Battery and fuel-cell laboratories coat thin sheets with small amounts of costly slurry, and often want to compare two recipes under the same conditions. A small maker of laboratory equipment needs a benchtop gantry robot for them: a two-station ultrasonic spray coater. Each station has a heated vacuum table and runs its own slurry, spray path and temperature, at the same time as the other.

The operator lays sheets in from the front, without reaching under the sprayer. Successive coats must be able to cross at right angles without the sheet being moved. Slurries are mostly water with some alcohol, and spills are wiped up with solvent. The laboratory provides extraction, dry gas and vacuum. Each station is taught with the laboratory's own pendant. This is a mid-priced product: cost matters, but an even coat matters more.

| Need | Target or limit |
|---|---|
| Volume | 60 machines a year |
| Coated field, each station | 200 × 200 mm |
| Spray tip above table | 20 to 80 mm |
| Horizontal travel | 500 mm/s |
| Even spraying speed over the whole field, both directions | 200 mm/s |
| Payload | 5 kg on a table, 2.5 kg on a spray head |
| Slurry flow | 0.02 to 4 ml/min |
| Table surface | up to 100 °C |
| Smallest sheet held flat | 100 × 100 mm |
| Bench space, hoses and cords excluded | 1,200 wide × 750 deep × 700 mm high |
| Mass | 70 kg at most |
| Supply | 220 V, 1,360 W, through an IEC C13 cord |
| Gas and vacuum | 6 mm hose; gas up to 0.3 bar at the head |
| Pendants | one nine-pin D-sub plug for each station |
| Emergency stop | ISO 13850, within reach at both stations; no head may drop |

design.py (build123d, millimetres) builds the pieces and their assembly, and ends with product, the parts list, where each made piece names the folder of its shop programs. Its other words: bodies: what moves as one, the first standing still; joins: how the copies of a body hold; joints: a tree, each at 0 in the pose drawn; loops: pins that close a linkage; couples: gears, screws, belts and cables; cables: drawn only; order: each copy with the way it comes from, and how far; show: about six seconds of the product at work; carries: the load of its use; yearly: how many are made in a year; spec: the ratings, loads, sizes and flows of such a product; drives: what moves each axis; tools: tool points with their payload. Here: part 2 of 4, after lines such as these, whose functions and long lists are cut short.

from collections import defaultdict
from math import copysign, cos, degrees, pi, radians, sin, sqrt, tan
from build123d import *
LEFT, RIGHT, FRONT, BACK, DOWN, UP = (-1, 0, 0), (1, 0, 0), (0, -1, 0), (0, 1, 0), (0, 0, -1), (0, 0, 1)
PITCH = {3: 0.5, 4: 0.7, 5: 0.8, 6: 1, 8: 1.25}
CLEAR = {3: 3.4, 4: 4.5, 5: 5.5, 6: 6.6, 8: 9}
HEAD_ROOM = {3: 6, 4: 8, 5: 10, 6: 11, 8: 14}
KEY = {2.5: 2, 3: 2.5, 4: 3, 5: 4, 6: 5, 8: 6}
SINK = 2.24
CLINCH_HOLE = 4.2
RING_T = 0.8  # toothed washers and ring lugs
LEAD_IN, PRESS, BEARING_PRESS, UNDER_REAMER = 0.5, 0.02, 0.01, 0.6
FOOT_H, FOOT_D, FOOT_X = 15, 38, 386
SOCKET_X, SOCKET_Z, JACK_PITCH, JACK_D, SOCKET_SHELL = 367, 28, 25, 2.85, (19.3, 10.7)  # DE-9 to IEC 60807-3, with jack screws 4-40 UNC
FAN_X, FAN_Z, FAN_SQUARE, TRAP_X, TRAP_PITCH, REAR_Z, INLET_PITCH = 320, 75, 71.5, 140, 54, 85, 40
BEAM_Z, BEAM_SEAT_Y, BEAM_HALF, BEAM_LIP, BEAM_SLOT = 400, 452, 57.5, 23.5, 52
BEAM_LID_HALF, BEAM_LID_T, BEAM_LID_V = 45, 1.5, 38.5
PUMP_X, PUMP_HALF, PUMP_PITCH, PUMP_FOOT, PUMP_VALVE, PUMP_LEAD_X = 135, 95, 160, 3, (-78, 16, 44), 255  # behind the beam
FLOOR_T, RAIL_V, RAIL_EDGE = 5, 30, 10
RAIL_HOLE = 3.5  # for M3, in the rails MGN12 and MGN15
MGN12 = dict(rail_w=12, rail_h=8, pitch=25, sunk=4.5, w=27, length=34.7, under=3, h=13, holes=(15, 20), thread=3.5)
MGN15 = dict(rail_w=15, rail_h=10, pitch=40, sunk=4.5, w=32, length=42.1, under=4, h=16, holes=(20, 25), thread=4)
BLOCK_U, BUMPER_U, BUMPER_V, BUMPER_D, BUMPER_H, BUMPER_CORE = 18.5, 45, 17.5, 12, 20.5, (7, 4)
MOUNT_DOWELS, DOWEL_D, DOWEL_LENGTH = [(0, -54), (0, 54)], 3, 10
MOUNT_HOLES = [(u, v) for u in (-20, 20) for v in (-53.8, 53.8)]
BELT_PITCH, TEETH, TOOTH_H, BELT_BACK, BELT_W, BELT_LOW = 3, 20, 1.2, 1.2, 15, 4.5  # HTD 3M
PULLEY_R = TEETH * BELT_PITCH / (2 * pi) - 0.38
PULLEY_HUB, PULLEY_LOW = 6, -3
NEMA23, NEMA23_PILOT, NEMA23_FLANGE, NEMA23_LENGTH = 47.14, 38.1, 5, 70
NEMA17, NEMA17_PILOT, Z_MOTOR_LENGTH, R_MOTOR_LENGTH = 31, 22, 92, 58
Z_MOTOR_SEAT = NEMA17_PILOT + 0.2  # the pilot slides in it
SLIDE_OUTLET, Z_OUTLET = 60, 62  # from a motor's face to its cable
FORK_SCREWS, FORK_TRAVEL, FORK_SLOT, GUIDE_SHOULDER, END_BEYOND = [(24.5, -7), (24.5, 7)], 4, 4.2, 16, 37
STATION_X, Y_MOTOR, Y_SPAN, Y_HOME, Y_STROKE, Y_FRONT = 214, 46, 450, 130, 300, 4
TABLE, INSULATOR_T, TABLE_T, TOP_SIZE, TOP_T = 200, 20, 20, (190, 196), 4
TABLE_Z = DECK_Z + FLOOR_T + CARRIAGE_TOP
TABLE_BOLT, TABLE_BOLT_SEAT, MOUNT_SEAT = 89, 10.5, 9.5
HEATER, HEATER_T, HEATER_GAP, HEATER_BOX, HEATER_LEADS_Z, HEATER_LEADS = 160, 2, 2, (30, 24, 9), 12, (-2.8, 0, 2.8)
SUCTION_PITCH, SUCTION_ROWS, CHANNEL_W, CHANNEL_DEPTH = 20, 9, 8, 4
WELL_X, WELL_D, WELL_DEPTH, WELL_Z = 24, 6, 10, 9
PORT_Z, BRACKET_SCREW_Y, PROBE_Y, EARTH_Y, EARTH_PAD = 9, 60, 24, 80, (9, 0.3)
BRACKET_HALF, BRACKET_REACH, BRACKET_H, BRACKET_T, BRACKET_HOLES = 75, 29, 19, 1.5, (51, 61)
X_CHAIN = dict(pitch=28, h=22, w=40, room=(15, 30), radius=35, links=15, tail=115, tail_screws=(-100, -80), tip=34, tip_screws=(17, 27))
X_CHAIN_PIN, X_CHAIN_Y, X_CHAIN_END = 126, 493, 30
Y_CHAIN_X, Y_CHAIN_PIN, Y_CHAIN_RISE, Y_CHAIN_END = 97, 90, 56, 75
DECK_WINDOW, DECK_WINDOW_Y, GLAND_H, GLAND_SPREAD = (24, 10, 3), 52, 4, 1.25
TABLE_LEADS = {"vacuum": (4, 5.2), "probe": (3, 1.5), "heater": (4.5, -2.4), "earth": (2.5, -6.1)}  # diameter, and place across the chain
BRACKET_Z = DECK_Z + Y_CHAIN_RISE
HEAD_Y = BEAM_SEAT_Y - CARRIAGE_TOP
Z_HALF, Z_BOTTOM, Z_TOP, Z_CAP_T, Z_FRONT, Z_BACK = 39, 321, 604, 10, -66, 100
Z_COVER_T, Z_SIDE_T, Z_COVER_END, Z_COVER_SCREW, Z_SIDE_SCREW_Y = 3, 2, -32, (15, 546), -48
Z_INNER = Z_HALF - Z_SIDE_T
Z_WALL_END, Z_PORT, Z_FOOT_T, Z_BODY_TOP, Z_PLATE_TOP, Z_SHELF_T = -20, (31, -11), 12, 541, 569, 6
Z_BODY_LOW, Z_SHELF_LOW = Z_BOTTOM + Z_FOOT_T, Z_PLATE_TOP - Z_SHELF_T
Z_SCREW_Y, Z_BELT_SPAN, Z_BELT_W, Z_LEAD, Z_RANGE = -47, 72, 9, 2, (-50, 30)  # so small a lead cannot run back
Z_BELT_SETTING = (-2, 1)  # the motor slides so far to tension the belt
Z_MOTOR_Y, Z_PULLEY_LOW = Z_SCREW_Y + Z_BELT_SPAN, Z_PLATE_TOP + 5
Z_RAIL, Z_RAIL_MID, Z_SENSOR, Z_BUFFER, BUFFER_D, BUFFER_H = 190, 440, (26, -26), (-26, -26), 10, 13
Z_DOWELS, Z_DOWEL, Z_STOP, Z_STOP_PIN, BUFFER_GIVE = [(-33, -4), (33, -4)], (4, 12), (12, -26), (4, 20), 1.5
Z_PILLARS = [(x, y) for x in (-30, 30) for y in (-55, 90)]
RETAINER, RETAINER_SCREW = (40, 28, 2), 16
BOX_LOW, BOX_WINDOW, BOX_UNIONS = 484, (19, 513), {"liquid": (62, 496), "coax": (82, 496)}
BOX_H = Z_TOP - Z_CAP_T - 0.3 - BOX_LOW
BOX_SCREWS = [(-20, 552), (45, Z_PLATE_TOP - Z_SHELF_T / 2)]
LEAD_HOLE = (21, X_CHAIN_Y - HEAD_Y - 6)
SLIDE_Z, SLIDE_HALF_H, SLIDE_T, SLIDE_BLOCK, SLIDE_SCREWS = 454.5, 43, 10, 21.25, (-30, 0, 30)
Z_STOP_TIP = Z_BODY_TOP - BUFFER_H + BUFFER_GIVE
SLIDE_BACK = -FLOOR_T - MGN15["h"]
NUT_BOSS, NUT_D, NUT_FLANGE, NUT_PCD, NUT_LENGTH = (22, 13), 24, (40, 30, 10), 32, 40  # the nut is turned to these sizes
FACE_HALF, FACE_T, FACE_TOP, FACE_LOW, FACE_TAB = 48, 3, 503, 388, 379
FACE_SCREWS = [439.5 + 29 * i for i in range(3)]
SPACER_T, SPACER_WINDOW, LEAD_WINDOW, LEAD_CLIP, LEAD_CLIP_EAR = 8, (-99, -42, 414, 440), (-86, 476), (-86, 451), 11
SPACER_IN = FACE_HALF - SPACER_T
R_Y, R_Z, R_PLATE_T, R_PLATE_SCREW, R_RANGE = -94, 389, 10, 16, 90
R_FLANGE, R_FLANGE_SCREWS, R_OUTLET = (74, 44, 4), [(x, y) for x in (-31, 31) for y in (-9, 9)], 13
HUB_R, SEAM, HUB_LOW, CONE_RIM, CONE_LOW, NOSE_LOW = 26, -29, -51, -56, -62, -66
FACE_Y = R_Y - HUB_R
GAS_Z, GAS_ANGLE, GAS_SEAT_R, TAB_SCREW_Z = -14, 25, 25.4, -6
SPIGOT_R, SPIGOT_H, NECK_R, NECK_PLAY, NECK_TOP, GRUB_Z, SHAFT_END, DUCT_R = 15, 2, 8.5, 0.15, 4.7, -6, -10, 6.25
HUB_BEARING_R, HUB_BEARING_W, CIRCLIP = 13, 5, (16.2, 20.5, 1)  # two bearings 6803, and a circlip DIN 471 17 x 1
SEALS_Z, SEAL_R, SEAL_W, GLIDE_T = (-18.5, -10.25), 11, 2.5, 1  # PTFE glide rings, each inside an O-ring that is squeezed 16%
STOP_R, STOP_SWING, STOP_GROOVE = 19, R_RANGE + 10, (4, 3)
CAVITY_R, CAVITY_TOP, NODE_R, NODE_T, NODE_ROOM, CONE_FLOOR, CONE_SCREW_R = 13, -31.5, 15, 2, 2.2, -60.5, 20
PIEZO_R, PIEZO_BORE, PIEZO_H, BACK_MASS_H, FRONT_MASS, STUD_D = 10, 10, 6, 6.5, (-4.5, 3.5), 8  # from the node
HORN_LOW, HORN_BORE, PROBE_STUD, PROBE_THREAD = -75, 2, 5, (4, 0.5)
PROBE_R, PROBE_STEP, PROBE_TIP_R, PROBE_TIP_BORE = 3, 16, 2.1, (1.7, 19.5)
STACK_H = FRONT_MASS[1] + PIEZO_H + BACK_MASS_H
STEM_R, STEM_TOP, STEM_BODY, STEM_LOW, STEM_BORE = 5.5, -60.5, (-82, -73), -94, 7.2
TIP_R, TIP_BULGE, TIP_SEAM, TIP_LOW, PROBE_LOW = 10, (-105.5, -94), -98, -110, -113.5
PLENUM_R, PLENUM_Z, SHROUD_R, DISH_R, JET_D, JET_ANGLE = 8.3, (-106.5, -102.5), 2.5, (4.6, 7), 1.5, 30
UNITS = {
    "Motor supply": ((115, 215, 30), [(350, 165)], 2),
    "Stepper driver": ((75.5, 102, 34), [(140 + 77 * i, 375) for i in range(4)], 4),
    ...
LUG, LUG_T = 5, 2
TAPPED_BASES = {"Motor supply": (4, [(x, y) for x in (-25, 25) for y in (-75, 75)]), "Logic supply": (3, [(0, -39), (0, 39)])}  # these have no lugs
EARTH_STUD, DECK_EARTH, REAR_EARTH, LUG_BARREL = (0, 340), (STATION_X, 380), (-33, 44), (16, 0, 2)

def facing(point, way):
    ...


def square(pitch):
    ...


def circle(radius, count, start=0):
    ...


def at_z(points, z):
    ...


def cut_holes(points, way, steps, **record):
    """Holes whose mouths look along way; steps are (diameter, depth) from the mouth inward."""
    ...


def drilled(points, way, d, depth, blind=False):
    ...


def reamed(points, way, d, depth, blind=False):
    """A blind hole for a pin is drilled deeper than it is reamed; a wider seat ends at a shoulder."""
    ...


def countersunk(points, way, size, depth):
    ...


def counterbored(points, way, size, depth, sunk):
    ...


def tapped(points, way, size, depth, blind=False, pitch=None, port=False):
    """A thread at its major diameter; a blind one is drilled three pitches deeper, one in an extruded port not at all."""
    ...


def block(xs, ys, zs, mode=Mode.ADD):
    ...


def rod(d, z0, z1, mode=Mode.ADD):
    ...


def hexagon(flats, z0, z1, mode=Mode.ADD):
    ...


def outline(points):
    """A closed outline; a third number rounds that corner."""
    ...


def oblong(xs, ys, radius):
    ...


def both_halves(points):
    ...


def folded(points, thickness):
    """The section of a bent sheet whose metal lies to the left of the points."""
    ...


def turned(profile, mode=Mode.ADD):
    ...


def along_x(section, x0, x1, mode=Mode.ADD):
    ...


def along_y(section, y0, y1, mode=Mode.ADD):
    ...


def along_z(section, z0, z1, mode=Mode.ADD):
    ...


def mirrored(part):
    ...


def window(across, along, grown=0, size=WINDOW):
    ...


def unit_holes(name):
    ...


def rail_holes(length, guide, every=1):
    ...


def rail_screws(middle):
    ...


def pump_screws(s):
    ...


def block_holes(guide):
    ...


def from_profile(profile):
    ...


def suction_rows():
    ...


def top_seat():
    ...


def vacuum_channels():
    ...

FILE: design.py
def make_table_body():
    half, seat, reach = TABLE / 2, TABLE_T - TOP_T, suction_rows()[-1]
    with BuildPart() as body:
        along_z(oblong((-half, half), (-half, half), 1.5), 0, TABLE_T)
        along_z(top_seat(), seat, TABLE_T, Mode.SUBTRACT)
        for channel in vacuum_channels():
            along_z(channel, seat - CHANNEL_DEPTH, seat, Mode.SUBTRACT)
        drilled([(reach, 0, seat - CHANNEL_DEPTH)], UP, 6, seat - CHANNEL_DEPTH - PORT_Z + 3, blind=True)
        tapped([(half, 0, PORT_Z)], RIGHT, 5, 7)
        drilled([(half, 0, PORT_Z)], RIGHT, 5 - PITCH[5], half - reach)
        for k in (-1, 1):
            drilled([(x, k * half, WELL_Z) for x in (-WELL_X, WELL_X)], (0, k, 0), WELL_D, WELL_DEPTH, blind=True)  # thermometer wells
        tapped([(half, k * y, PORT_Z) for k in (-1, 1) for y in (BRACKET_SCREW_Y, PROBE_Y)], RIGHT, 4, 8, blind=True)
        earths = [(half, k * EARTH_Y, PORT_Z) for k in (-1, 1)]
        cut_holes(earths, RIGHT, [(EARTH_PAD[0], 0), EARTH_PAD])  # bare pads for the earth lug, kept free of anodising
        tapped(earths, RIGHT, 4, 8, blind=True)
        counterbored(at_z(square(2 * TABLE_BOLT), seat), UP, 5, seat, seat - TABLE_BOLT_SEAT)  # under the top
    return body.part


def make_table_top():
    """Its pores pass 7 l/min round a sheet of 100 x 100, which leaves 0.6 bar under the sheet. It lifts out to be cleaned."""
    with BuildPart() as top:
        with BuildSketch():
            RectangleRounded(*TOP_SIZE, 6)
        extrude(amount=TOP_T)
    return top.part


def bracket_nuts():
    return [(STATION_X - TABLE / 2 - Y_CHAIN_X, k * y) for k in (-1, 1) for y in BRACKET_HOLES]


def make_chain_bracket():
    port = TABLE_Z + INSULATOR_T + PORT_Z - BRACKET_Z
    with BuildPart() as bracket:
        along_y(folded([(0, BRACKET_H - BRACKET_T), (0, -BRACKET_T), (BRACKET_REACH, -BRACKET_T)], BRACKET_T), -BRACKET_HALF, BRACKET_HALF)
        drilled([(0, k * y, port) for k in (-1, 1) for y in (BRACKET_SCREW_Y, PROBE_Y)], LEFT, CLEAR[4], BRACKET_T)
        drilled([(0, 0, port)], LEFT, 9, BRACKET_T)
        drilled(at_z(bracket_nuts(), 0), UP, CLINCH_HOLE, BRACKET_T)
    return bracket.part


# ---------------------------------------------------------------- Z slides

def z_ports():
    return [(k * Z_PORT[0], Z_PORT[1]) for k in (-1, 1)]


def z_body_section(stock=0):
    edge = MGN15["rail_w"] / 2
    with BuildSketch() as section:
        add(outline(both_halves([(Z_HALF, stock), (Z_HALF, Z_WALL_END, 1), (Z_HALF - 3, Z_WALL_END, 1), (Z_HALF - 3, Z_PORT[1] - 4.5),
                                 (Z_PORT[0] - 4.5, Z_PORT[1] - 4.5, 3), (Z_PORT[0] - 4.5, -FLOOR_T)])))
        add(outline([(stock - edge, -FLOOR_T), (-edge - 2.5, -FLOOR_T), (-edge - 2.5, -FLOOR_T - 2), (stock - edge, -FLOOR_T - 2)]))  # rail shoulder
        if stock:
            add(outline([(-edge, -FLOOR_T - stock), (edge + 1, -FLOOR_T - stock), (edge + 1, -FLOOR_T), (-edge, -FLOOR_T)]))
        with Locations(*z_ports()):
            Circle((4 - PITCH[4]) / 2, mode=Mode.SUBTRACT)
    return section.sketch


def z_rail_screws():
    return [Z_RAIL_MID + u for u in rail_holes(Z_RAIL, MGN15)]


def make_z_body():
    length = Z_BODY_TOP - Z_BODY_LOW
    on_floor = lambda points: [(x, -FLOOR_T, z - Z_BODY_LOW) for x, z in points]
    with BuildPart() as body:
        along_z(z_body_section(), 0, length)
        tapped(on_floor([(0, z) for z in z_rail_screws()]), FRONT, 3, FLOOR_T)
        countersunk(on_floor([(u, BEAM_Z + v) for u, v in MOUNT_HOLES]), FRONT, 4, FLOOR_T)
        reamed([(u, 0, BEAM_Z + v - Z_BODY_LOW) for u, v in MOUNT_DOWELS], BACK, DOWEL_D + PRESS, FLOOR_T)
        for z, way in ((0, DOWN), (length, UP)):
            tapped(at_z(z_ports(), z), way, 4, 14, port=True)
            reamed(at_z(Z_DOWELS, z), way, Z_DOWEL[0] - PRESS, Z_DOWEL[1] / 2, blind=True)  # these set the screw's bearings to the rail
    return body.part


def z_cover_section():
    return outline(both_halves([(Z_HALF, Z_FRONT, 1.5), (Z_HALF, Z_COVER_END, 0.5), (Z_INNER, Z_COVER_END, 0.5), (Z_INNER, Z_FRONT + Z_COVER_T, 0.5)]))


def make_z_cover():
    with BuildPart() as cover:
        along_z(z_cover_section(), 0, Z_TOP - Z_CAP_T - Z_BOTTOM - 0.3)
        countersunk([(k * Z_COVER_SCREW[0], Z_FRONT, Z_COVER_SCREW[1] - Z_BOTTOM) for k in (-1, 1)], FRONT, 3, Z_COVER_T)
        for k in (-1, 1):
            drilled([(k * Z_HALF, Z_SIDE_SCREW_Y, Z_FOOT_T / 2)], (k, 0, 0), CLEAR[3], Z_SIDE_T)
    return cover.part


def z_foot_plan():
    return outline(both_halves([(Z_INNER, Z_FRONT + Z_COVER_T, 2), (Z_INNER, Z_COVER_END + 2, 8), (Z_HALF, Z_WALL_END - 2), (Z_HALF, 0, 1)]))


def make_z_foot():
    with BuildPart() as foot:
        along_z(z_foot_plan(), 0, Z_FOOT_T)
        drilled([(0, Z_SCREW_Y, Z_FOOT_T)], UP, 18, Z_FOOT_T)
        reamed([(0, Z_SCREW_Y, Z_FOOT_T)], UP, 22 + PRESS, 8.5, blind=True)  # the floating bearing 608 slides in it
        reamed(at_z(Z_DOWELS, Z_FOOT_T), UP, Z_DOWEL[0] + PRESS, Z_FOOT_T)
        tapped([(*Z_BUFFER, Z_FOOT_T)], UP, 3, 6, blind=True)
        counterbored(at_z(z_ports(), 0), DOWN, 4, Z_FOOT_T, 4.5)
        for k in (-1, 1):
            tapped([(k * Z_INNER, Z_SIDE_SCREW_Y, Z_FOOT_T / 2)], (k, 0, 0), 3, 7, blind=True)
    return foot.part


def z_motor_screws():
    return [(x, Z_MOTOR_Y + y) for x, y in square(NEMA17)]


def z_motor_slots(width, points):
    low, high = Z_BELT_SETTING
    return [Pos(x, y + (low + high) / 2) * SlotCenterToCenter(high - low, width, rotation=90) for x, y in points]


def chain_end_screws(s):
    return [(s * (X_CHAIN_END - u), X_CHAIN_Y - HEAD_Y) for u in X_CHAIN["tip_screws"]]


def z_head_plan():
    return oblong((-Z_INNER, Z_INNER), (Z_FRONT + Z_COVER_T, Z_BACK - Z_SIDE_T - 1), 3)


def make_z_head():
    top, front = Z_PLATE_TOP - Z_BODY_TOP, Z_FRONT + Z_COVER_T
    slots = z_motor_slots(Z_MOTOR_SEAT, [(0, Z_MOTOR_Y)]) + z_motor_slots(CLEAR[3], z_motor_screws())
    with BuildPart() as head:
        along_z(z_head_plan(), 0, top)
        block((-Z_INNER, Z_INNER), (1, Z_BACK), (0, top - Z_SHELF_T), Mode.SUBTRACT)
        drilled([(0, Z_SCREW_Y, top)], UP, 18, top)
        reamed([(0, Z_SCREW_Y, top)], UP, 22 - BEARING_PRESS, 14, blind=True)  # a pair of bearings 608
        for slot in slots:
            along_z(slot, top - Z_SHELF_T, top, Mode.SUBTRACT)
        chamfer(head.faces().filter_by(Plane.XY).sort_by_distance((0, Z_MOTOR_Y, top - Z_SHELF_T))[0].inner_wires().sort_by(SortBy.LENGTH)[-1].edges(), LEAD_IN)
        drilled([(k * LEAD_HOLE[0], LEAD_HOLE[1], top) for k in (-1, 1)], UP, 9, Z_SHELF_T)
        counterbored(at_z(z_ports(), top), UP, 4, top, 10)
        reamed(at_z(Z_DOWELS, top), UP, Z_DOWEL[0] + PRESS, top)
        reamed([(*Z_STOP, 0)], DOWN, Z_STOP_PIN[0] - PRESS, Z_STOP_TIP + Z_STOP_PIN[1] - Z_BODY_TOP, blind=True)
        tapped([(k * RETAINER_SCREW, Z_SCREW_Y, top) for k in (-1, 1)] + at_z([p for p in Z_PILLARS if p[1] < 0], top), UP, 3, 7.5, blind=True)
        tapped(at_z([p for p in Z_PILLARS if p[1] > 0] + chain_end_screws(-1) + chain_end_screws(1), top), UP, 3, Z_SHELF_T)
        tapped([(*Z_SENSOR, top)], UP, 8, top, pitch=1)  # home sensor
        tapped([(*Z_BUFFER, 0)], DOWN, 3, 6, blind=True)
        tapped([(k * Z_COVER_SCREW[0], front, Z_COVER_SCREW[1] - Z_BODY_TOP) for k in (-1, 1)], FRONT, 3, 6.5, blind=True)
        for k in (-1, 1):
            tapped([(k * Z_INNER, y, z - Z_BODY_TOP) for y, z in BOX_SCREWS], (k, 0, 0), 3, 5, blind=True)
    return head.part


def make_bearing_retainer():
    with BuildPart() as retainer:
        with BuildSketch():
            RectangleRounded(*RETAINER[:2], 4)
            Circle(9.5, mode=Mode.SUBTRACT)
        extrude(amount=RETAINER[2])
        drilled([(k * RETAINER_SCREW, 0, 0) for k in (-1, 1)], DOWN, CLEAR[3], RETAINER[2])
    return retainer.part


def z_cap_hollow():
    return oblong((4 - Z_INNER, Z_INNER - 4), (Z_PILLARS[0][1] + 7, Z_PILLARS[1][1] - 7), 8)


def make_z_cap():
    with BuildPart() as cap:
        along_z(oblong((-Z_HALF, Z_HALF), (Z_FRONT, Z_BACK), 2), 0, Z_CAP_T)
        along_z(z_cap_hollow(), 0, Z_CAP_T - 3, Mode.SUBTRACT)
        countersunk(at_z(Z_PILLARS, Z_CAP_T), UP, 3, Z_CAP_T)
    return cap.part


def trim_box_side(xs):
    block(xs, (Z_COVER_END, 0.5), (0, Z_BODY_TOP + 0.5 - BOX_LOW), Mode.SUBTRACT)  # clears the Z body
    drilled([(xs[1], y, z - BOX_LOW) for y, z in BOX_SCREWS], RIGHT, CLEAR[3], Z_SIDE_T)


def box_window():
    return window(BOX_WINDOW[0], BOX_WINDOW[1] - BOX_LOW)


def make_box_side():
    chain, sill = X_CHAIN_Y - HEAD_Y, Z_SHELF_LOW - BOX_LOW
    with BuildPart() as side:
        block((0, Z_SIDE_T), (Z_COVER_END + 0.5, Z_BACK), (0, BOX_H))
        trim_box_side((0, Z_SIDE_T))
        along_x(oblong((chain - 21, chain + 21), (sill - X_CHAIN["h"] - 12, sill + 1), 1), 0, Z_SIDE_T, Mode.SUBTRACT)  # chain window
        along_x(box_window(), 0, Z_SIDE_T, Mode.SUBTRACT)
        drilled([(Z_SIDE_T, y, z - BOX_LOW) for y, z in BOX_UNIONS.values()], RIGHT, 8.2, Z_SIDE_T)
    return side.part


def make_right_motor_box():
    with BuildPart() as box:
        along_z(folded([(Z_INNER - 0.3, Z_BACK), (-Z_HALF, Z_BACK), (-Z_HALF, Z_COVER_END + 0.5)], Z_SIDE_T), 0, BOX_H)
        trim_box_side((-Z_HALF, -Z_INNER))
    return box.part


def make_left_motor_box():
    shell = mirrored(make_right_motor_box())
    with BuildPart() as box:
        add(shell)
        along_x(box_window(), Z_INNER, Z_HALF, Mode.SUBTRACT)  # the blue hose leaves here
    return box.part


def z_block_screws():
    return [(v, z + u) for z in (-SLIDE_BLOCK, SLIDE_BLOCK) for u, v in block_holes(MGN15)]


def make_z_carriage():
    face, (half, thick) = SLIDE_BACK - SLIDE_T, NUT_BOSS
    with BuildPart() as carriage:
        block((-SPACER_IN, SPACER_IN), (face, SLIDE_BACK), (-SLIDE_HALF_H, SLIDE_HALF_H))
        block((-half, half), (Z_FRONT + Z_COVER_T + 1, face), (-thick / 2, thick / 2))
        reamed([(0, Z_SCREW_Y, thick / 2)], UP, NUT_D, thick)
        tapped([(x, Z_SCREW_Y + y, thick / 2) for x, y in circle(NUT_PCD / 2, 4, 45)], UP, 4, thick)
        counterbored([(x, face, z) for x, z in z_block_screws()], FRONT, 3, SLIDE_T, 3.5)
        tapped([(*Z_BUFFER, -SLIDE_HALF_H)], DOWN, 3, 6, blind=True)
        for k in (-1, 1):
            tapped([(k * SPACER_IN, SLIDE_BACK - SLIDE_T / 2, z) for z in SLIDE_SCREWS], (k, 0, 0), 4, 10, blind=True)
    return carriage.part


def spacer_screws():
    return [(SLIDE_BACK - SLIDE_T / 2, SLIDE_Z + z) for z in SLIDE_SCREWS] + [(R_Y + k * R_PLATE_SCREW, R_Z + R_PLATE_T / 2) for k in (-1, 1)]


def make_right_spacer():
    back, top = SLIDE_BACK + 2, FACE_TOP - FACE_LOW
    y0, y1, z0, z1 = SPACER_WINDOW
    with BuildPart() as spacer:
        along_x(outline([(FACE_Y, 0), (Z_FRONT, 0, 5), (back, SLIDE_Z - SLIDE_HALF_H - FACE_LOW, 5), (back, top, 5), (FACE_Y, top)]), 0, SPACER_T)
        along_x(oblong((y0, y1), (z0 - FACE_LOW, z1 - FACE_LOW), 10), 0, SPACER_T, Mode.SUBTRACT)
        along_x(window(LEAD_WINDOW[0], LEAD_WINDOW[1] - FACE_LOW), 0, SPACER_T, Mode.SUBTRACT)
        tapped([(SPACER_T, LEAD_CLIP[0] + LEAD_CLIP_EAR, LEAD_CLIP[1] - FACE_LOW)], RIGHT, 3, SPACER_T)
        countersunk([(SPACER_T, y, z - FACE_LOW) for y, z in spacer_screws()], RIGHT, 4, SPACER_T)
        tapped([(SPACER_T / 2, FACE_Y, z - FACE_LOW) for z in FACE_SCREWS], FRONT, 4, 11, blind=True)
    return spacer.part


def make_left_spacer():
    return mirrored(make_right_spacer())


def face_screws():
    return [(k * (FACE_HALF - SPACER_T / 2), z) for k in (-1, 1) for z in FACE_SCREWS]


def make_face_plate():
    tab = FACE_TAB - FACE_LOW
    with BuildPart() as plate:
        along_y(outline(both_halves([(20, tab, 4), (28, -2, 6), (FACE_HALF, 1, 3), (FACE_HALF, FACE_TOP - FACE_LOW, 1.5)])), -FACE_T, 0)
        drilled([(x, -FACE_T, z - FACE_LOW) for x, z in [*face_screws(), (0, R_Z + TAB_SCREW_Z)]], FRONT, CLEAR[4], FACE_T)
    return plate.part


# ---------------------------------------------------------------- R axis and atomiser

def make_r_plate():
    with BuildPart() as plate:
        along_z(oblong((-SPACER_IN, SPACER_IN), (0.5 - HUB_R, HUB_R - 0.5), 1), 0, R_PLATE_T)
        drilled([(0, 0, 0)], DOWN, 2 * HUB_BEARING_R, R_PLATE_T)
        reamed([(0, 0, 0)], DOWN, 2 * SPIGOT_R, SPIGOT_H + 0.5, blind=True)
        counterbored(at_z(square(NEMA17), R_PLATE_T), UP, 3, R_PLATE_T, 4)
        tapped(at_z(R_FLANGE_SCREWS, R_PLATE_T), UP, 4, R_PLATE_T)
        for k in (-1, 1):
            tapped([(k * SPACER_IN, y, R_PLATE_T / 2) for y in (-R_PLATE_SCREW, R_PLATE_SCREW)], (k, 0, 0), 4, 10, blind=True)
    return plate.part


def make_r_flange():
    """Its screws have play: the motor centres itself on the hub before they are tightened."""
    with BuildPart() as flange:
        with BuildSketch():
            RectangleRounded(*R_FLANGE[:2], 3)
            Circle(NEMA17_PILOT / 2 + 0.2, mode=Mode.SUBTRACT)
        extrude(amount=R_FLANGE[2])
        countersunk(at_z(square(NEMA17), 0), DOWN, 3, R_FLANGE[2])
        drilled(at_z(R_FLANGE_SCREWS, 0), DOWN, CLEAR[4], R_FLANGE[2])
    return flange.part


def gas_way(s):
    return Vector(s * cos(radians(GAS_ANGLE)), -sin(radians(GAS_ANGLE)), 0)


def gas_port(s):
    return gas_way(s) * GAS_SEAT_R + Vector(0, 0, GAS_Z)


def collar_grooves():
    """Radius, middle and width of the upper seal's groove, the gas groove and the lower seal's."""
    return [(SEAL_R, SEALS_Z[1], SEAL_W), (NECK_R + 1.7, GAS_Z, 2.5), (SEAL_R, SEALS_Z[0], SEAL_W)]


def collar_seat(mouth, inward):
    """A bearing's seat, whose shoulder meets the outer ring only."""
    seat, floor = HUB_BEARING_R - BEARING_PRESS / 2, mouth + inward * HUB_BEARING_W
    return [(seat + LEAD_IN, mouth), (seat, mouth + inward * LEAD_IN), (seat, floor), (seat - 2, floor), (seat - 2, floor + inward * 0.5),
            (NECK_R + NECK_PLAY, floor + inward * 0.5)]


def collar_profile():
    spigot, bore = SPIGOT_R - 0.02, NECK_R + NECK_PLAY
    outside = [(spigot - LEAD_IN, SPIGOT_H), (spigot, SPIGOT_H - LEAD_IN), (spigot, 0), (HUB_R, 0), (HUB_R, SEAM + 0.5), (HUB_R - 0.5, SEAM)]
    grooves = [p for r, z, w in collar_grooves() for p in ((bore, z + w / 2), (r, z + w / 2), (r, z - w / 2), (bore, z - w / 2))]
    return outside, [*collar_seat(SPIGOT_H, -1), *grooves, *collar_seat(SEAM, 1)[::-1]]


def stop_arc():
    return Edge.make_circle(STOP_R, start_angle=90 - STOP_SWING, end_angle=90 + STOP_SWING)


def stop_groove():
    with BuildSketch() as groove:
        SlotArc(stop_arc(), STOP_GROOVE[0])
    return groove.sketch


def make_gas_collar():
    """The hub's fixed half: it carries the half that turns on two bearings, stops it both ways, and feeds it with shaping gas."""
    with BuildPart() as collar:
        from_profile(collar_profile())
        along_z(stop_groove(), SEAM, SEAM + STOP_GROOVE[1], Mode.SUBTRACT)
        tapped(at_z(square(NEMA17), 0), UP, 3, 7, blind=True)
        for s in (-1, 1):
            cut_holes([gas_port(s)], gas_way(s), [(10, -1), (10, 0)])  # spot face for the fitting's washer
            tapped([gas_port(s)], gas_way(s), 5, 7, blind=True)
            drilled([gas_port(s)], gas_way(s), 2, GAS_SEAT_R - NECK_R - 1)
        drilled([(-HUB_R, 0, GRUB_Z)], LEFT, 3, HUB_R - NECK_R + 0.5)  # the key reaches the hub's set screw above the seals
        tapped([(0, -HUB_R, TAB_SCREW_Z)], FRONT, 4, 7, blind=True)
    return collar.part


def circlip_groove():
    return CIRCLIP[0] / 2, (SPIGOT_H, SPIGOT_H + CIRCLIP[2] + 0.1)


def hub_profile():
    neck, top, (root, (low, high)) = NECK_R - PRESS / 2, SEAM - 0.5, circlip_groove()
    outside = [(neck - LEAD_IN, NECK_TOP), (neck, NECK_TOP - 1), (neck, high), (root, high), (root, low), (neck, low),
               (neck, SEAM), (NECK_R + 1.25, SEAM), (NECK_R + 1.25, top), (HUB_R - 0.5, top), (HUB_R, top - 0.5), (HUB_R, HUB_LOW)]
    inside = [(4 + LEAD_IN, NECK_TOP), (4, NECK_TOP - LEAD_IN), (4, CAVITY_TOP), (CAVITY_R, CAVITY_TOP), (CAVITY_R, HUB_LOW + NODE_ROOM),
              (NODE_R, HUB_LOW + NODE_ROOM), (NODE_R, HUB_LOW)]
    return outside, inside


def make_hub():
    duct = gas_way(1) * DUCT_R
    with BuildPart() as hub:
        from_profile(hub_profile())
        drilled([duct + Vector(0, 0, CAVITY_TOP)], DOWN, 2, GAS_Z - CAVITY_TOP + 1, blind=True)  # gas duct
        drilled([gas_way(1) * NECK_R + Vector(0, 0, GAS_Z)], gas_way(1), 2, NECK_R - DUCT_R, blind=True)
        tapped([(-NECK_R, 0, GRUB_Z)], LEFT, 4, NECK_R - 3)
        reamed([(0, STOP_R, SEAM - 0.5)], UP, DOWEL_D - PRESS, DOWEL_LENGTH - STOP_GROOVE[1], blind=True)  # the stop pin
        tapped(at_z(circle(CONE_SCREW_R, 3, 90), HUB_LOW), DOWN, 3, 7.5, blind=True)
    return hub.part


def cone_profile():
    outside = [(HUB_R, HUB_LOW), (HUB_R, CONE_RIM), (14, CONE_LOW), (8.5, CONE_LOW), (8.5, NOSE_LOW)]
    inside = [(NODE_R, HUB_LOW), (NODE_R, HUB_LOW - NODE_ROOM), (CAVITY_R, HUB_LOW - NODE_ROOM), (CAVITY_R, CONE_FLOOR), (5, CONE_FLOOR), (5, NOSE_LOW)]
    return outside, inside


def make_nose_cone():
    with BuildPart() as cone:
        from_profile(cone_profile())
        counterbored(at_z(circle(CONE_SCREW_R, 3, 90), CONE_LOW), DOWN, 3, HUB_LOW - CONE_LOW, HUB_LOW - CONE_LOW - 4)
    return cone.part

def horn_profile():
    """Front mass, node flange, and the stud M8 x 1 that presses the rings with 7.5 kN: 32 MPa on them, 210 in it. z = 0 is the node."""
    t, low, flange, stud, (under, over) = NODE_T / 2, HORN_LOW - HUB_LOW, NODE_R - 0.1, STUD_D / 2, FRONT_MASS
    (d, pitch), bore, thread = PROBE_THREAD, HORN_BORE / 2, low + PROBE_STUD + 1
    outside = [(stud - 0.6, STACK_H), (stud, STACK_H - 0.6), (stud, over), (PIEZO_R, over), (PIEZO_R, t), (flange, t), (flange, -t),
               (PIEZO_R, -t), (PIEZO_R, under), (PROBE_R + 1, under), (PROBE_R, under - 1), (PROBE_R, low)]
    core = (d - pitch) / 2
    inside = [(bore + 1.5, STACK_H), (bore, STACK_H - 1.5), (bore, thread + 1.95), (core, thread + 1.5), (core, thread), (d / 2, thread), (d / 2, low)]
    return outside, inside


def make_horn():
    with BuildPart() as horn:
        from_profile(horn_profile())
        drilled(at_z(circle((PIEZO_R + CAVITY_R) / 2, 4, 45), NODE_T / 2), UP, 2, NODE_T)  # the gas passes here
    return horn.part


def back_mass_profile():
    return [(PIEZO_R - 0.5, BACK_MASS_H), (PIEZO_R, BACK_MASS_H - 0.5), (PIEZO_R, 0)], [(STUD_D / 2, BACK_MASS_H), (STUD_D / 2, 0)]


def make_back_mass():
    with BuildPart() as mass:
        from_profile(back_mass_profile())
        drilled([(k * 7, 0, BACK_MASS_H) for k in (-1, 1)], UP, 2, 3, blind=True)  # for a pin spanner
    return mass.part


def probe_profile():
    """The feed tube ends flush with its face, and gas purges the gap round the tube. A collet on its thick part screws it tight."""
    low, r, (fine, length) = PROBE_LOW - HORN_LOW, PROBE_THREAD[0] / 2, PROBE_TIP_BORE
    stud = [(r - 0.35, PROBE_STUD), (r, PROBE_STUD - 0.35), (r, 0.9), (r - 0.35, 0.9), (r - 0.35, 0)]
    outside = [*stud, (PROBE_R, 0), (PROBE_R, -PROBE_STEP), (PROBE_TIP_R, -PROBE_STEP - 2), (PROBE_TIP_R, low)]
    return outside, [(HORN_BORE / 2, PROBE_STUD), (HORN_BORE / 2, low + length), (fine / 2, low + length - 0.1), (fine / 2, low)]


def make_probe():
    with BuildPart() as probe:
        from_profile(probe_profile())
    return probe.part


def stem_profile():
    """A tube with two fine threads; the short upper one is stronger than the wall under it."""
    low, top = STEM_BODY
    outside = [(4.5, STEM_TOP), (5, STEM_TOP - 0.5), (5, top), (STEM_R, top), (STEM_R, low), (4.4, low), (4.4, low - 2), (5, low - 2),
               (5, STEM_LOW + 0.5), (4.5, STEM_LOW)]
    return outside, [(STEM_BORE / 2, STEM_TOP), (STEM_BORE / 2, STEM_LOW)]


def make_stem():
    with BuildPart() as stem:
        from_profile(stem_profile())
    return stem.part


def on_dish(r):
    return r, TIP_LOW + (DISH_R[1] - r) * tan(radians(JET_ANGLE))


def air_cap_profile():
    top, (low, high), (floor, roof) = STEM_BODY[0], TIP_BULGE, PLENUM_Z
    seam = [(TIP_R, TIP_SEAM + 0.4), (TIP_R - 0.4, TIP_SEAM + 0.4), (TIP_R - 0.4, TIP_SEAM - 0.4), (TIP_R, TIP_SEAM - 0.4)]
    outside = [(6.5, top), (6.5, top - 3), (TIP_R - 1, high + 3), (TIP_R, high), *seam, (TIP_R, low), (DISH_R[1] + 0.5, TIP_LOW)]
    inside = [(5, top), (5, STEM_LOW - 2), (4.5, STEM_LOW - 2), (4.5, roof), (PLENUM_R, roof), (PLENUM_R, floor), (SHROUD_R, floor),
              (SHROUD_R, on_dish(DISH_R[0])[1]), *map(on_dish, DISH_R)]
    return outside, inside


def jet(s):
    """Mouth and direction of one of the two jets that meet 6 below the tip and press the mist flat."""
    r, z = on_dish(sum(DISH_R) / 2)
    return Vector(s * r, 0, z), Vector(-s * sin(radians(JET_ANGLE)), 0, -cos(radians(JET_ANGLE)))


def make_air_cap():
    with BuildPart() as cap:
        from_profile(air_cap_profile())
        for mouth, way in map(jet, (-1, 1)):
            drilled([mouth], way, JET_D, round((PLENUM_Z[0] + 0.4 - mouth.Z) / -way.Z, 1), blind=True)  # into the plenum
    return cap.part


# ---------------------------------------------------------------- bought parts

def make_screw(kind, size, length):
    r, tip = size / 2, 0.12 * size
    head, socket = {
        "Cap": ([(0, size), (0.68 * size + 0.4, size), (0.75 * size + 0.5, 0.9 * size), (0.75 * size + 0.5, 0), (r, 0)], (0.45 * size, size)),
        "Button": ([(0, 0.55 * size), (0.4 * size, 0.55 * size), (0.7 * size, 0.39 * size), (0.95 * size, 0.09 * size), (0.95 * size, 0), (r, 0)], (0.2 * size, size)),
        "Sunk": ([(0, 0), (SINK * r, 0), (r, r - SINK * r)], (-0.4 * size, 0)),
        "Set": ([(0, 0), (r, 0)], (-1.95, 0)),
    }[kind]
    with BuildPart() as screw:
        turned([*head, (r, tip - length), (r - tip, -length), (0, -length)])
        hexagon(KEY[size] if kind == "Cap" else size / 2 if kind == "Set" else 0.62 * size, *socket, Mode.SUBTRACT)
    return screw.part


def make_guide_screw():
    with BuildPart() as screw:
        turned([(0, -4), (1.5, -4), (1.5, 0), (2, 0), (2, GUIDE_SHOULDER), (3.5, GUIDE_SHOULDER), (3.5, GUIDE_SHOULDER + 3), (0, GUIDE_SHOULDER + 3)])
        hexagon(2, GUIDE_SHOULDER + 1, GUIDE_SHOULDER + 3, Mode.SUBTRACT)
    return screw.part


def make_nut(size, flats, height):
    with BuildPart() as nut:
        hexagon(flats, 0, height)
        rod(size, 0, height, Mode.SUBTRACT)
    return nut.part


def make_square_nut():
    with BuildPart() as nut:
        block((-2.75, 2.75), (-2.75, 2.75), (-1.8, 0))
        rod(3, -1.8, 0, Mode.SUBTRACT)
    return nut.part


def make_ring(bore, outside, height, low=0):
    with BuildPart() as ring:
        rod(outside, low, low + height)
        if bore:
            rod(bore, low, low + height, Mode.SUBTRACT)
    return ring.part


def make_clinch_nut():
    with BuildPart() as nut:
        turned([(1.5, -0.9), (CLINCH_HOLE / 2, -0.9), (CLINCH_HOLE / 2, 0), (3.15, 0), (3.15, 1.5), (1.5, 1.5)])
    return nut.part


def make_o_ring(bore, cord):
    with BuildPart() as ring:
        Torus((bore + cord) / 2, cord / 2)
    return ring.part


def make_foot():
    with BuildPart() as foot:
        turned([(3.2, 0), (FOOT_D / 2, 0), (FOOT_D / 2 - 1.5, -FOOT_H, 4), (7, -FOOT_H), (7, -5), (3.2, -5)])
    return foot.part


def rail_section(guide, play=0):
    half, top = guide["rail_w"] / 2 + play, guide["rail_h"]
    return outline(both_halves([(half, 0), (half, top - 3.8 + play), (half - 1, top - 2.8), (half, top - 1.8 - play), (half, top + 20 * play)]))


def make_rail(guide, length):
    top, sunk = guide["rail_h"], guide["sunk"]
    with BuildPart() as rail:
        along_x(rail_section(guide), -length / 2, length / 2)
        cut_holes([(u, 0, top) for u in rail_holes(length, guide)], UP, [(HEAD_ROOM[3], 0), (HEAD_ROOM[3], sunk), (RAIL_HOLE, sunk), (RAIL_HOLE, top)])
    return rail.part


def make_ball_block(guide):
    half, wide = guide["length"] / 2, guide["w"] / 2
    with BuildPart() as carrier:
        block((-half, half), (0.4 - wide, wide - 0.4), (guide["under"], guide["h"] - 0.4))
        block((5.5 - half, half - 5.5), (-wide, wide), (guide["under"], guide["h"]))
        along_x(rail_section(guide, 0.02), -half, half, Mode.SUBTRACT)
        drilled(at_z(block_holes(guide), guide["h"]), UP, 3, guide["thread"])
    return carrier.part


def spigot(d, root, tip):
    edge = tip - copysign(LEAD_IN, tip - root)
    turned([(0, root), (d / 2, root), (d / 2, edge), (d / 2 - LEAD_IN, tip), (0, tip)])


def motor_can(size, shaft, back, outlet):
    """Cuts the rotor's room into a motor's stator, brake and encoder housing, and adds the cable outlet: on +x, or without one in a corner of its back."""
    half = size / 2
    rod(size * 0.55, -36, -8, Mode.SUBTRACT)
    rod(shaft + 0.1, -back, 3, Mode.SUBTRACT)
    if outlet:
        block((half - 1, half + 5.5), (-6, 6), (-outlet - 6, -outlet + 6))
    else:
        with Locations((R_OUTLET, -R_OUTLET, -back)):
            Cylinder(4.5, 2)


def make_slide_motor():
    half, corner = 28.5, 19
    with BuildPart() as motor:
        along_z(oblong((-half, half), (-half, half), 4), -NEMA23_FLANGE, 0)
        block((-half, half), (-corner, corner), (-NEMA23_LENGTH, -NEMA23_FLANGE))
        block((-corner, corner), (-half, half), (-NEMA23_LENGTH, -NEMA23_FLANGE))
        spigot(NEMA23_PILOT, 0, 1.6)
        drilled(at_z(square(NEMA23), 0), UP, 5, NEMA23_FLANGE)
        motor_can(57, 8, 40, SLIDE_OUTLET)
    return motor.part


def make_small_motor(length, shaft, outlet=None, hollow=False):
    with BuildPart() as motor:
        along_z(outline(both_halves([(17, -21), (21, -17), (21, 17), (17, 21)])), -length, 0)
        spigot(NEMA17_PILOT - 0.05, 0, 2)
        drilled(at_z(square(NEMA17), 0), UP, 3, 5)
        motor_can(42, shaft, length if hollow else 40, outlet)
    return motor.part


def make_rotor(size, shaft, reach, back=39, bore=0, flat=0, journal=0):
    with BuildPart() as rotor:
        spigot(shaft, -back, reach - journal)
        if journal:
            spigot(shaft - 0.03, 0, reach)
        rod(size * 0.55 - 0.4, -35.9, -8.1)
        with Locations(Rot(0, 0, flat)):
            block((shaft / 2 - 0.5, shaft), (-shaft, shaft), (2.5, reach - journal), Mode.SUBTRACT)
        if bore:
            rod(bore, -back, reach, Mode.SUBTRACT)
    return rotor.part


def toothed(span, base, tip, deep):
    """The line that belt and pulley share, round two pulleys that stand span apart."""
    wrap = TEETH * BELT_PITCH / 2

    def point(s, radius):
        s %= 2 * (span + wrap)
        k, s = (1, s) if s < span + wrap else (-1, s - span - wrap)
        turn = max(s - span, 0) / wrap * pi
        return span / 2 + k * (min(s, span) - span / 2 + radius * sin(turn)), k * radius * cos(turn)

    flanks = ((-base / 2, PULLEY_R), (-tip / 2, PULLEY_R - deep), (tip / 2, PULLEY_R - deep), (base / 2, PULLEY_R))
    return [point(i * BELT_PITCH + ds, r) for i in range(2 * span // BELT_PITCH + TEETH) for ds, r in flanks]


def make_belt(span, width):
    with BuildPart() as belt:
        with BuildSketch():
            with Locations((span / 2, 0)):
                SlotCenterToCenter(span, 2 * (PULLEY_R + BELT_BACK))
            Polygon(*toothed(span, 1.8, 1.1, TOOTH_H)[::-1], align=None, mode=Mode.SUBTRACT)
        extrude(amount=width)
    return belt.part


def make_pulley(bore, belt, grub):
    low, high = PULLEY_HUB + 1, PULLEY_HUB + belt + 2
    with BuildPart() as pulley:
        rod(18, 0, PULLEY_HUB)
        rod(24, PULLEY_HUB, low)
        along_z(outline(toothed(0, 2.1, 1.4, TOOTH_H + 0.1)), low, high)
        rod(24, high, high + 1)
        rod(bore, 0, high + 1, Mode.SUBTRACT)
        drilled([(9, 0, PULLEY_HUB / 2)], RIGHT, grub, 9)
    return pulley.part


def make_lead_screw():
    foot, neck = Z_BODY_LOW - Z_BOTTOM, Z_PLATE_TOP - 14 - Z_BOTTOM
    end = Z_PULLEY_LOW - Z_BOTTOM
    with BuildPart() as screw:
        turned([(0, foot - 7), (3.5, foot - 7), (4, foot - 6.5), (4, foot), (6, foot), (6, neck), (4, neck), (4, end), (2.5, end), (2.5, end + 17), (0, end + 17)])
        block((2, 4), (-4, 4), (end, end + 17), Mode.SUBTRACT)
    return screw.part


def make_lead_nut():
    across, flats, thick = NUT_FLANGE
    with BuildPart() as nut:
        rod(across, 0, thick)
        block((-across, across), (-flats / 2, flats / 2), (0, thick), Mode.INTERSECT)
        spigot(NUT_D - 0.02, 0, thick - NUT_LENGTH)
        rod(12.06, thick - NUT_LENGTH, thick, Mode.SUBTRACT)
        drilled(at_z(circle(NUT_PCD / 2, 4, 45), thick), UP, CLEAR[4], thick)
    return nut.part


def make_buffer():
    with BuildPart() as buffer:
        turned([(0, -4), (1.5, -4), (1.5, 0), (BUFFER_D / 2, 0), (BUFFER_D / 2, BUFFER_H, 1), (0, BUFFER_H)])
    return buffer.part


def make_bumper_core():
    """Its thick flange takes the tipping moment of a blow at its rim, and stays under the carriage's fins."""
    core, flange = BUMPER_CORE
    with BuildPart() as sleeve:
        turned([(2.15, 0), (BUMPER_D / 2, 0), (BUMPER_D / 2, flange), (core / 2, flange), (core / 2, BUMPER_H), (2.15, BUMPER_H)])
    return sleeve.part


def make_bumper():
    core, flange = BUMPER_CORE
    return make_ring(core, BUMPER_D, BUMPER_H - flange - 0.5, flange)


def make_pillar(height):
    with BuildPart() as pillar:
        hexagon(5, 0, height)
        rod(3, -4.5, 0)
        rod(3, height - 8, height, Mode.SUBTRACT)
    return pillar.part


def make_jack_screw():
    with BuildPart() as screw:
        hexagon(4.8, 0, 5)
        rod(3, -6, 0)
        rod(JACK_D, 1, 5, Mode.SUBTRACT)
    return screw.part


def chain_cheeks(chain, inner, outer):
    """Both side plates of a chain piece: an inner layer that ends round a pin, an outer one that starts round a hole."""
    inside, outside = chain["room"][1] / 2, chain["w"] / 2
    middle = (inside + outside) / 2
    for k in (-1, 1):
        along_y(inner, *sorted((k * inside, k * (middle - 0.1))))
        along_y(outer, *sorted((k * (middle + 0.1), k * outside)))
        along_y(inner & outer, *sorted((k * (middle - 0.1), k * (middle + 0.1))))


def chain_layer(chain, plate, eye=None, clear=None):
    """One layer of a side plate: round about the pin at eye, and cut back for the next link's round end at clear."""
    r = chain["h"] / 2
    with BuildSketch() as layer:
        add(plate)
        if eye is not None:
            with Locations((eye, 0)):
                Circle(r)
        if clear is not None:
            with Locations((clear, 0)):
                Circle(r + 0.3, mode=Mode.SUBTRACT)
                Rectangle(0.6 * r, 3 * r, mode=Mode.SUBTRACT)
                Rectangle(1.5 * r, 2 * r, align=(Align.CENTER, Align.MIN), mode=Mode.SUBTRACT)
    return layer.sketch


def chain_joint(chain, x, pin):
    inside, outside = chain["room"][1] / 2, chain["w"] / 2
    with BuildSketch() as disc:
        with Locations((x, 0)):
            Circle(chain["h"] / 8 + 0.1 * (not pin))
    for k in (-1, 1):
        along_y(disc.sketch, *sorted((k * inside, k * (outside - 1 if pin else outside))), Mode.ADD if pin else Mode.SUBTRACT)


def chain_bar(chain, xs, side):
    inside = chain["room"][1] / 2
    block(xs, (-inside, inside), (side * chain["room"][0] / 2, side * chain["h"] / 2))


def strip(x0, x1, r):
    return outline([(x0, -r), (x1, -r), (x1, r), (x0, r)])


def make_chain_link(chain):
    pitch, r = chain["pitch"], chain["h"] / 2
    with BuildPart() as link:
        chain_cheeks(chain, chain_layer(chain, strip(0, pitch, r), pitch, 0), chain_layer(chain, strip(0, pitch, r), 0, pitch))
        chain_bar(chain, (0.3 * r + 1, pitch - 1), -1)
        chain_bar(chain, (0.75 * r, pitch - 0.6 * r), 1)
        chain_joint(chain, 0, pin=False)
        chain_joint(chain, pitch, pin=True)
    return link.part


def make_chain_anchor(chain, taper):
    r, tail, (first, last) = chain["h"] / 2, -chain["tail"], chain["tail_screws"]
    floor = -chain["room"][0] / 2
    plate = outline([(tail, -r), (0, -r), (0, r), (tail + taper, r), *[(tail + taper / 2, 0), (tail, floor)] * bool(taper)])
    with BuildPart() as anchor:
        chain_cheeks(chain, chain_layer(chain, plate, eye=0), chain_layer(chain, plate, clear=0))
        chain_bar(chain, (first - 4, last + 4), -1)
        if taper:
            chain_bar(chain, (-2.8 * r, -1.8 * r), 1)
        chain_joint(chain, 0, pin=True)
        drilled([(u, 0, floor) for u in (first, last)], UP, CLEAR[3], r + floor)
    return anchor.part


def make_chain_driver(chain, side):
    r, (first, last) = chain["h"] / 2, chain["tip_screws"]
    with BuildPart() as driver:
        chain_cheeks(chain, chain_layer(chain, strip(0, chain["tip"], r), clear=0), chain_layer(chain, strip(0, chain["tip"], r), eye=0))
        chain_bar(chain, (first - 5, chain["tip"]), side)
        chain_joint(chain, 0, pin=False)
        drilled([(u, 0, side * r) for u in (first, last)], (0, 0, side), CLEAR[3], r - chain["room"][0] / 2)
    return driver.part


def make_cable_clip(half, deep, ear):
    with BuildPart() as clip:
        along_x(outline([(ear + 4, 0), (half, 0), (half, -deep, 2), (-half, -deep, 2), (-half, 0), (-half - 1.5, 0), (-half - 1.5, -deep - 1.5, 3.5),
                         (half + 1.5, -deep - 1.5, 3.5), (half + 1.5, -1.5), (ear + 4, -1.5)]), -5, 5)
        drilled([(0, ear, 0)], UP, CLEAR[3], 1.5)
    return clip.part


def make_bush(size, depth):
    with BuildPart() as bush:
        along_z(window(0, 0, 0, size), -depth, 0)
        along_z(window(0, 0, 2.5, size), 0, 1.5)
        along_z(window(0, 0, -1, size), -depth, 1.5, Mode.SUBTRACT)
    return bush.part


def make_deck_gland():
    with BuildPart() as gland:
        along_z(window(0, 0, 0, DECK_WINDOW), -5, 0)
        along_z(window(0, 0, 2.5, DECK_WINDOW), 0, GLAND_H)
        for d, across in TABLE_LEADS.values():
            drilled([(GLAND_SPREAD * across, 0, GLAND_H)], UP, d, GLAND_H + 5)
    return gland.part


def make_grommet():
    with BuildPart() as grommet:
        turned([(2.05, -4), (4, -4), (4, 0), (5.5, 0), (5.5, 1.5, 0.7), (2.05, 1.5)])
    return grommet.part


def make_bung(d, height, holes):
    with BuildPart() as bung:
        rod(d, 0, height)
        for x, lead in holes:
            drilled([(x, 0, height)], UP, lead, height)
    return bung.part


def make_earth_lug():
    end, _, r = LUG_BARREL
    with BuildPart() as lug:
        rod(8, 0, RING_T)
        block((0, end / 2 + 1), (-1.5, 1.5), (0, RING_T))
        along_x(oblong((-r, r), (0, 2 * r), r - 0.2), end / 2, end)
        rod(4.3, 0, RING_T, Mode.SUBTRACT)
    return lug.part


def make_button():
    with BuildPart() as button:
        turned([(0, -28), (7, -28), (7, -12), (8, -12), (8, 0), (9.5, 0), (9.5, 1), (8.5, 2.2), (7, 2.2), (7, 0.5), (5.5, 0.5), (5.5, -4), (0, -4)])
    return button.part


def make_lens():
    with BuildPart() as lens:
        turned([(0, -4), (5.45, -4), (5.45, 2.5, 1), (0, 2.8)])
    return lens.part


def make_stop_collar():
    with BuildPart() as collar:
        turned([(0, -40), (10, -40), (10, -12), (11, -12), (11, 0), (21, 0), (21, 2.5, 1), (16, 7, 2), (14.5, 9), (6, 9), (6, 0), (0, 0)])
    return collar.part


def make_mushroom():
    with BuildPart() as mushroom:
        turned([(0, 0), (5.95, 0), (5.95, 12), (13, 12), (13, 19, 2.5), (9, 20.5), (8.5, 19.8), (0, 20.5)])
    return mushroom.part


def d_shape(grow):
    return outline(both_halves([(7.2 + grow, -3.6 - grow, 1.8), (8.6 + grow, 3.6 + grow, 1.8)]))


def make_socket_shell():
    with BuildPart() as shell:
        along_z(oblong((-15.5, 15.5), (-6.25, 6.25), 5), 0, 0.8)
        along_z(d_shape(0.6), 0, 6)
        along_z(window(0, 0, 0, (*SOCKET_SHELL, 2)), -8, 0)
        along_z(d_shape(0), 0.8, 6, Mode.SUBTRACT)
        drilled([(k * JACK_PITCH / 2, 0, 0.8) for k in (-1, 1)], UP, 3.2, 0.8)
    return shell.part


def make_socket_insert():
    with BuildPart() as insert:
        along_z(d_shape(0), 0.8, 6.1)
        drilled([(2.77 * (i - (n - 1) / 2), y, 6.1) for n, y in ((5, 1.42), (4, -1.42)) for i in range(n)], UP, 1.1, 4)
    return insert.part


def make_fan():
    with BuildPart() as fan:
        along_z(oblong((-40, 40), (-40, 40), 4), 0, 25)
        rod(76, 0, 25, Mode.SUBTRACT)
        rod(32, 1, 24)
        block((-39, 39), (-2, 2), (21, 24))
        with PolarLocations(25, 7):
            with Locations(Pos(0, 0, 11) * Rot(35, 0, 0)):
                Box(22, 18, 1.2)
        drilled(at_z(square(FAN_SQUARE), 0), DOWN, CLEAR[4], 25)
    return fan.part


def make_feed_pump():
    """Foot, drive housing, three-way valve and the plunger's slider."""
    x, y, z = PUMP_VALVE
    with BuildPart() as pump:
        along_z(oblong((-PUMP_HALF, PUMP_HALF), (-BEAM_LID_HALF, BEAM_LID_HALF), 4), 0, PUMP_FOOT)
        along_z(oblong((-PUMP_HALF, PUMP_HALF), (-24, 24), 3), PUMP_FOOT, z - 14)
        along_z(window(x, 0, size=(26, 26, 5)), z - 14, z + 13)
        along_z(window(PUMP_HALF - 25, 0, size=(12, 20, 2)), z - 14, z + 10)
        with Locations(Pos(x, 0, z) * Rot(90, 0, 0)):
            Cylinder(4, 2 * y)
        drilled([(u - PUMP_X, v, PUMP_FOOT) for u, v in pump_screws(1)], UP, CLEAR[3], PUMP_FOOT)
    return pump.part


def make_syringe():
    length = PUMP_HALF - 31 - PUMP_VALVE[0] - 13
    with BuildPart() as syringe:
        turned([(0, 0), (11, 0), (11, 82), (3, 82), (3, length), (0, length)])
    return syringe.part


def make_vacuum_trap():
    with BuildPart() as trap:
        along_z(oblong((-32, 32), (-23, 23), 12), 0, 7)
        turned([(0, -20), (18, -20), (18, 7), (20, 7), (20, 52, 6), (0, 52)])
        drilled([(x, 0, -20) for x in (-9, 9)], DOWN, 4, 1)
        drilled([(k * TRAP_PITCH / 2, 0, 0) for k in (-1, 1)], DOWN, CLEAR[3], 7)
    return trap.part


def make_feed_through(bore):
    with BuildPart() as union:
        hexagon(11, 0, 4)
        rod(8, -9, 0)
        rod(6, -12, 8)
        rod(bore, -12, 8, Mode.SUBTRACT)
    return union.part


def make_mains_inlet():
    with BuildPart() as inlet:
        along_z(oblong((-25, 25), (-27, 27), 4), 0, 4)
        along_z(oblong((-14, 14), (-24, 24), 2), -42, 0)
        along_z(outline(both_halves([(12, -22), (12, -10), (7, -5)])), -12, 4, Mode.SUBTRACT)
        block((-9, 9), (7, 20), (4, 7))  # rocker
        for x, y in ((-7, -16), (0, -12), (7, -16)):
            block((x - 1, x + 1), (y - 2, y + 2), (-12, 0))
        countersunk([(k * INLET_PITCH / 2, 0, 4) for k in (-1, 1)], UP, 3, 4)
    return inlet.part


def make_union(knob=False):
    reach = 24 if knob else 11
    with BuildPart() as union:
        hexagon(15, 0, 6)
        rod(12, -18, 0)
        rod(11, 6, reach)
        if knob:
            with Locations(Pos(0, 10, 13) * Rot(90, 0, 0)):
                Cylinder(4, 16)
        rod(6, -18, reach, Mode.SUBTRACT)
    return union.part


def make_elbow(barb):
    with BuildPart() as elbow:
        rod(5, -5, 0)
        rod(8, 0, 8.5)
        hexagon(7, 8.5, 10.5)
        with Locations(Pos(6, 0, 6) * Rot(0, 90, 0)):
            Cylinder(barb / 2, 12)
            Cylinder(barb / 2 - 0.6, 12, mode=Mode.SUBTRACT)
        rod(3, -5, 7.5, Mode.SUBTRACT)
    return elbow.part


def make_blanking_plug():
    with BuildPart() as blank:
        rod(5, -5, 0)
        rod(8, 0, 1)
        hexagon(7, 1, 5)
    return blank.part


def make_thermocouple():
    with BuildPart() as probe:
        rod(4, -7, 0)
        hexagon(7, 0, 4)
    return probe.part


def make_heater():
    length, width, depth = HEATER_BOX
    with BuildPart() as heater:
        along_z(oblong((-HEATER / 2, HEATER / 2), (-HEATER / 2, HEATER / 2), 5), 0, HEATER_T)
        along_z(oblong((HEATER / 2 - length, HEATER / 2), (-width / 2, width / 2), 5), -depth, 0)
    return heater.part


def make_heater_connector():
    with BuildPart() as terminal:
        along_z(oblong((-10, 10), (-11, 11), 2), 0, 12)
        drilled([(0, k * (BRACKET_HOLES[1] - BRACKET_HOLES[0]) / 2, 0) for k in (-1, 1)], DOWN, CLEAR[3], 12)
    return terminal.part


def sockets(name):
    """The plug-in terminals on a unit's top, from left to right: along its front, or along both ends if they need it."""
    (width, length, height), _, count = UNITS[name]
    ends = (-1,) if 9 * count < width else (-1, 1)
    count //= len(ends)
    return [(9 * (i - (count - 1) / 2), k * (length / 2 - 7), height + 6) for i in range(count) for k in ends]


def make_unit(name):
    width, length, height = UNITS[name][0]
    first, last = sockets(name)[0], sockets(name)[-1]
    with BuildPart() as unit:
        along_z(oblong((-width / 2, width / 2), (-length / 2, length / 2), 2), 0, height)
        for y in {first[1], last[1]}:
            block((first[0] - 4, last[0] + 4), (y - 5, y + 5), (height, first[2]))
        drilled(sockets(name), UP, 7.2, 1)
        if name in TAPPED_BASES:
            drilled(at_z(unit_holes(name), 0), DOWN, TAPPED_BASES[name][0], 5)
        else:
            along_z(oblong((2 - width / 2, width / 2 - 2), (-length / 2 - LUG - 3, length / 2 + LUG + 3), 2), 0, LUG_T)
            drilled(at_z(unit_holes(name), LUG_T), UP, CLEAR[3], LUG_T)
        if name in ("Motor supply", "Stepper driver", "Logic supply", "Generator"):
            with Locations((0, 8, height)):
                with GridLocations(10, 0, int(width / 10) - 1, 1):
                    Box(5, length - 30, 6, mode=Mode.SUBTRACT)
    return unit.part


# ---------------------------------------------------------------- assembly

PLACES, BODIES = defaultdict(list), defaultdict(list, frame=[])
ORDER, JOINS, JOINTS, LOOPS, COUPLES, DRIVES, TOOLS, CHAINS = [], [], [], [], [], [], [], {}


def numbers(vector):
    return [round(v, 4) + 0 for v in Vector(vector)]


class Bench:
    """Puts copies in their places, step by step, in a frame of its own and on one body."""

    def __init__(self, frame=Location(), body="frame", steps=ORDER):
        self.frame, self.body, self.steps = frame, body, steps

    def on(self, body=None, frame=Location()):
        return Bench(self.frame * frame, body or self.body, self.steps)

    def aside(self):
        return Bench(self.frame, self.body, [])

    def point(self, point):
        return numbers((self.frame * Pos(*point)).position)

    def way(self, way):
        return numbers((self.frame * Pos(*way)).position - self.frame.position)

    def place(self, piece, places=Location(), body=None):
        names = []
        for place in places if isinstance(places, list) else [places]:
            PLACES[piece].append(self.frame * place)
            names.append(f"{piece}-{len(PLACES[piece])}")
        BODIES[body or self.body] += names
        return names

    def step(self, names, way=UP, travel=60):
        """A list of moves, from the place outward, may stand for the travel."""
        way_in = {"path": [self.way(move) for move in travel]} if isinstance(travel, list) else {"from": self.way(way), "travel": travel}
        self.steps.append({"put": names, **(way_in if self.steps else {})})
        return names

    def put(self, piece, places=Location(), way=UP, travel=60, into=None):
        names = self.step(self.place(piece, places), way, travel)
        JOINS.extend([name, into, "press"] for name in names if into)
        return names

    def fit(self, piece, points, way, travel=20, into=None):
        return self.put(piece, [facing(p, way) for p in points], way, travel, into)

    def screw(self, kind, size, length, points, way):
        return self.fit(f"{kind} screw M{size}x{length}", points, way, length + 12)

    def lay(self, names, how):
        self.steps.append({"put": names, "in_place": how})
        return names

    def take(self, name, group, way=UP, travel=100):
        self.steps.append({"group": name, "steps": group.steps})
        self.step(["@" + name], way, travel)

    def joint(self, name, kind, moves, at, axis, **more):
        JOINTS.append({"name": name, "type": kind, "on": self.body, "moves": moves, "at": self.point(at), "axis": self.way(axis), **more})


def place_bearing(bench, size, place, spinner, way=UP, outer_turns=False):
    """A ball bearing, one of whose rings is on the body that turns."""
    inner = bench.place(f"Bearing {size} inner", place, None if outer_turns else spinner)
    outer = bench.place(f"Bearing {size} outer", place, spinner if outer_turns else None)
    return bench.step(inner + outer, way, 30)


def fit_bearing(bench, size, place, spinner, holder, **how):
    """Presses a ball bearing into holder by its outer ring."""
    inner, outer = place_bearing(bench, size, place, spinner, **how)
    JOINS.append([outer, holder, "press"])
    return inner


def fit_grub(bench, low, grub):
    bench.screw("Set", grub, 5, [({4: 8.5, 3: 7}[grub], 0, low + PULLEY_HUB / 2)], RIGHT)


def fit_pulley(bench, piece, low, grub, body):
    pulley, = bench.on(body).put(piece, Pos(0, 0, low), UP, 30)
    fit_grub(bench.on(body), low, grub)
    return pulley


def fit_rails(bench, axis, middle):
    bench.put(f"{axis} rail", [Pos(middle, v, 0) for v in (-RAIL_V, RAIL_V)])
    bench.screw("Cap", 3, 8, at_z(rail_screws(middle), MGN12["rail_h"] - MGN12["sunk"]), UP)
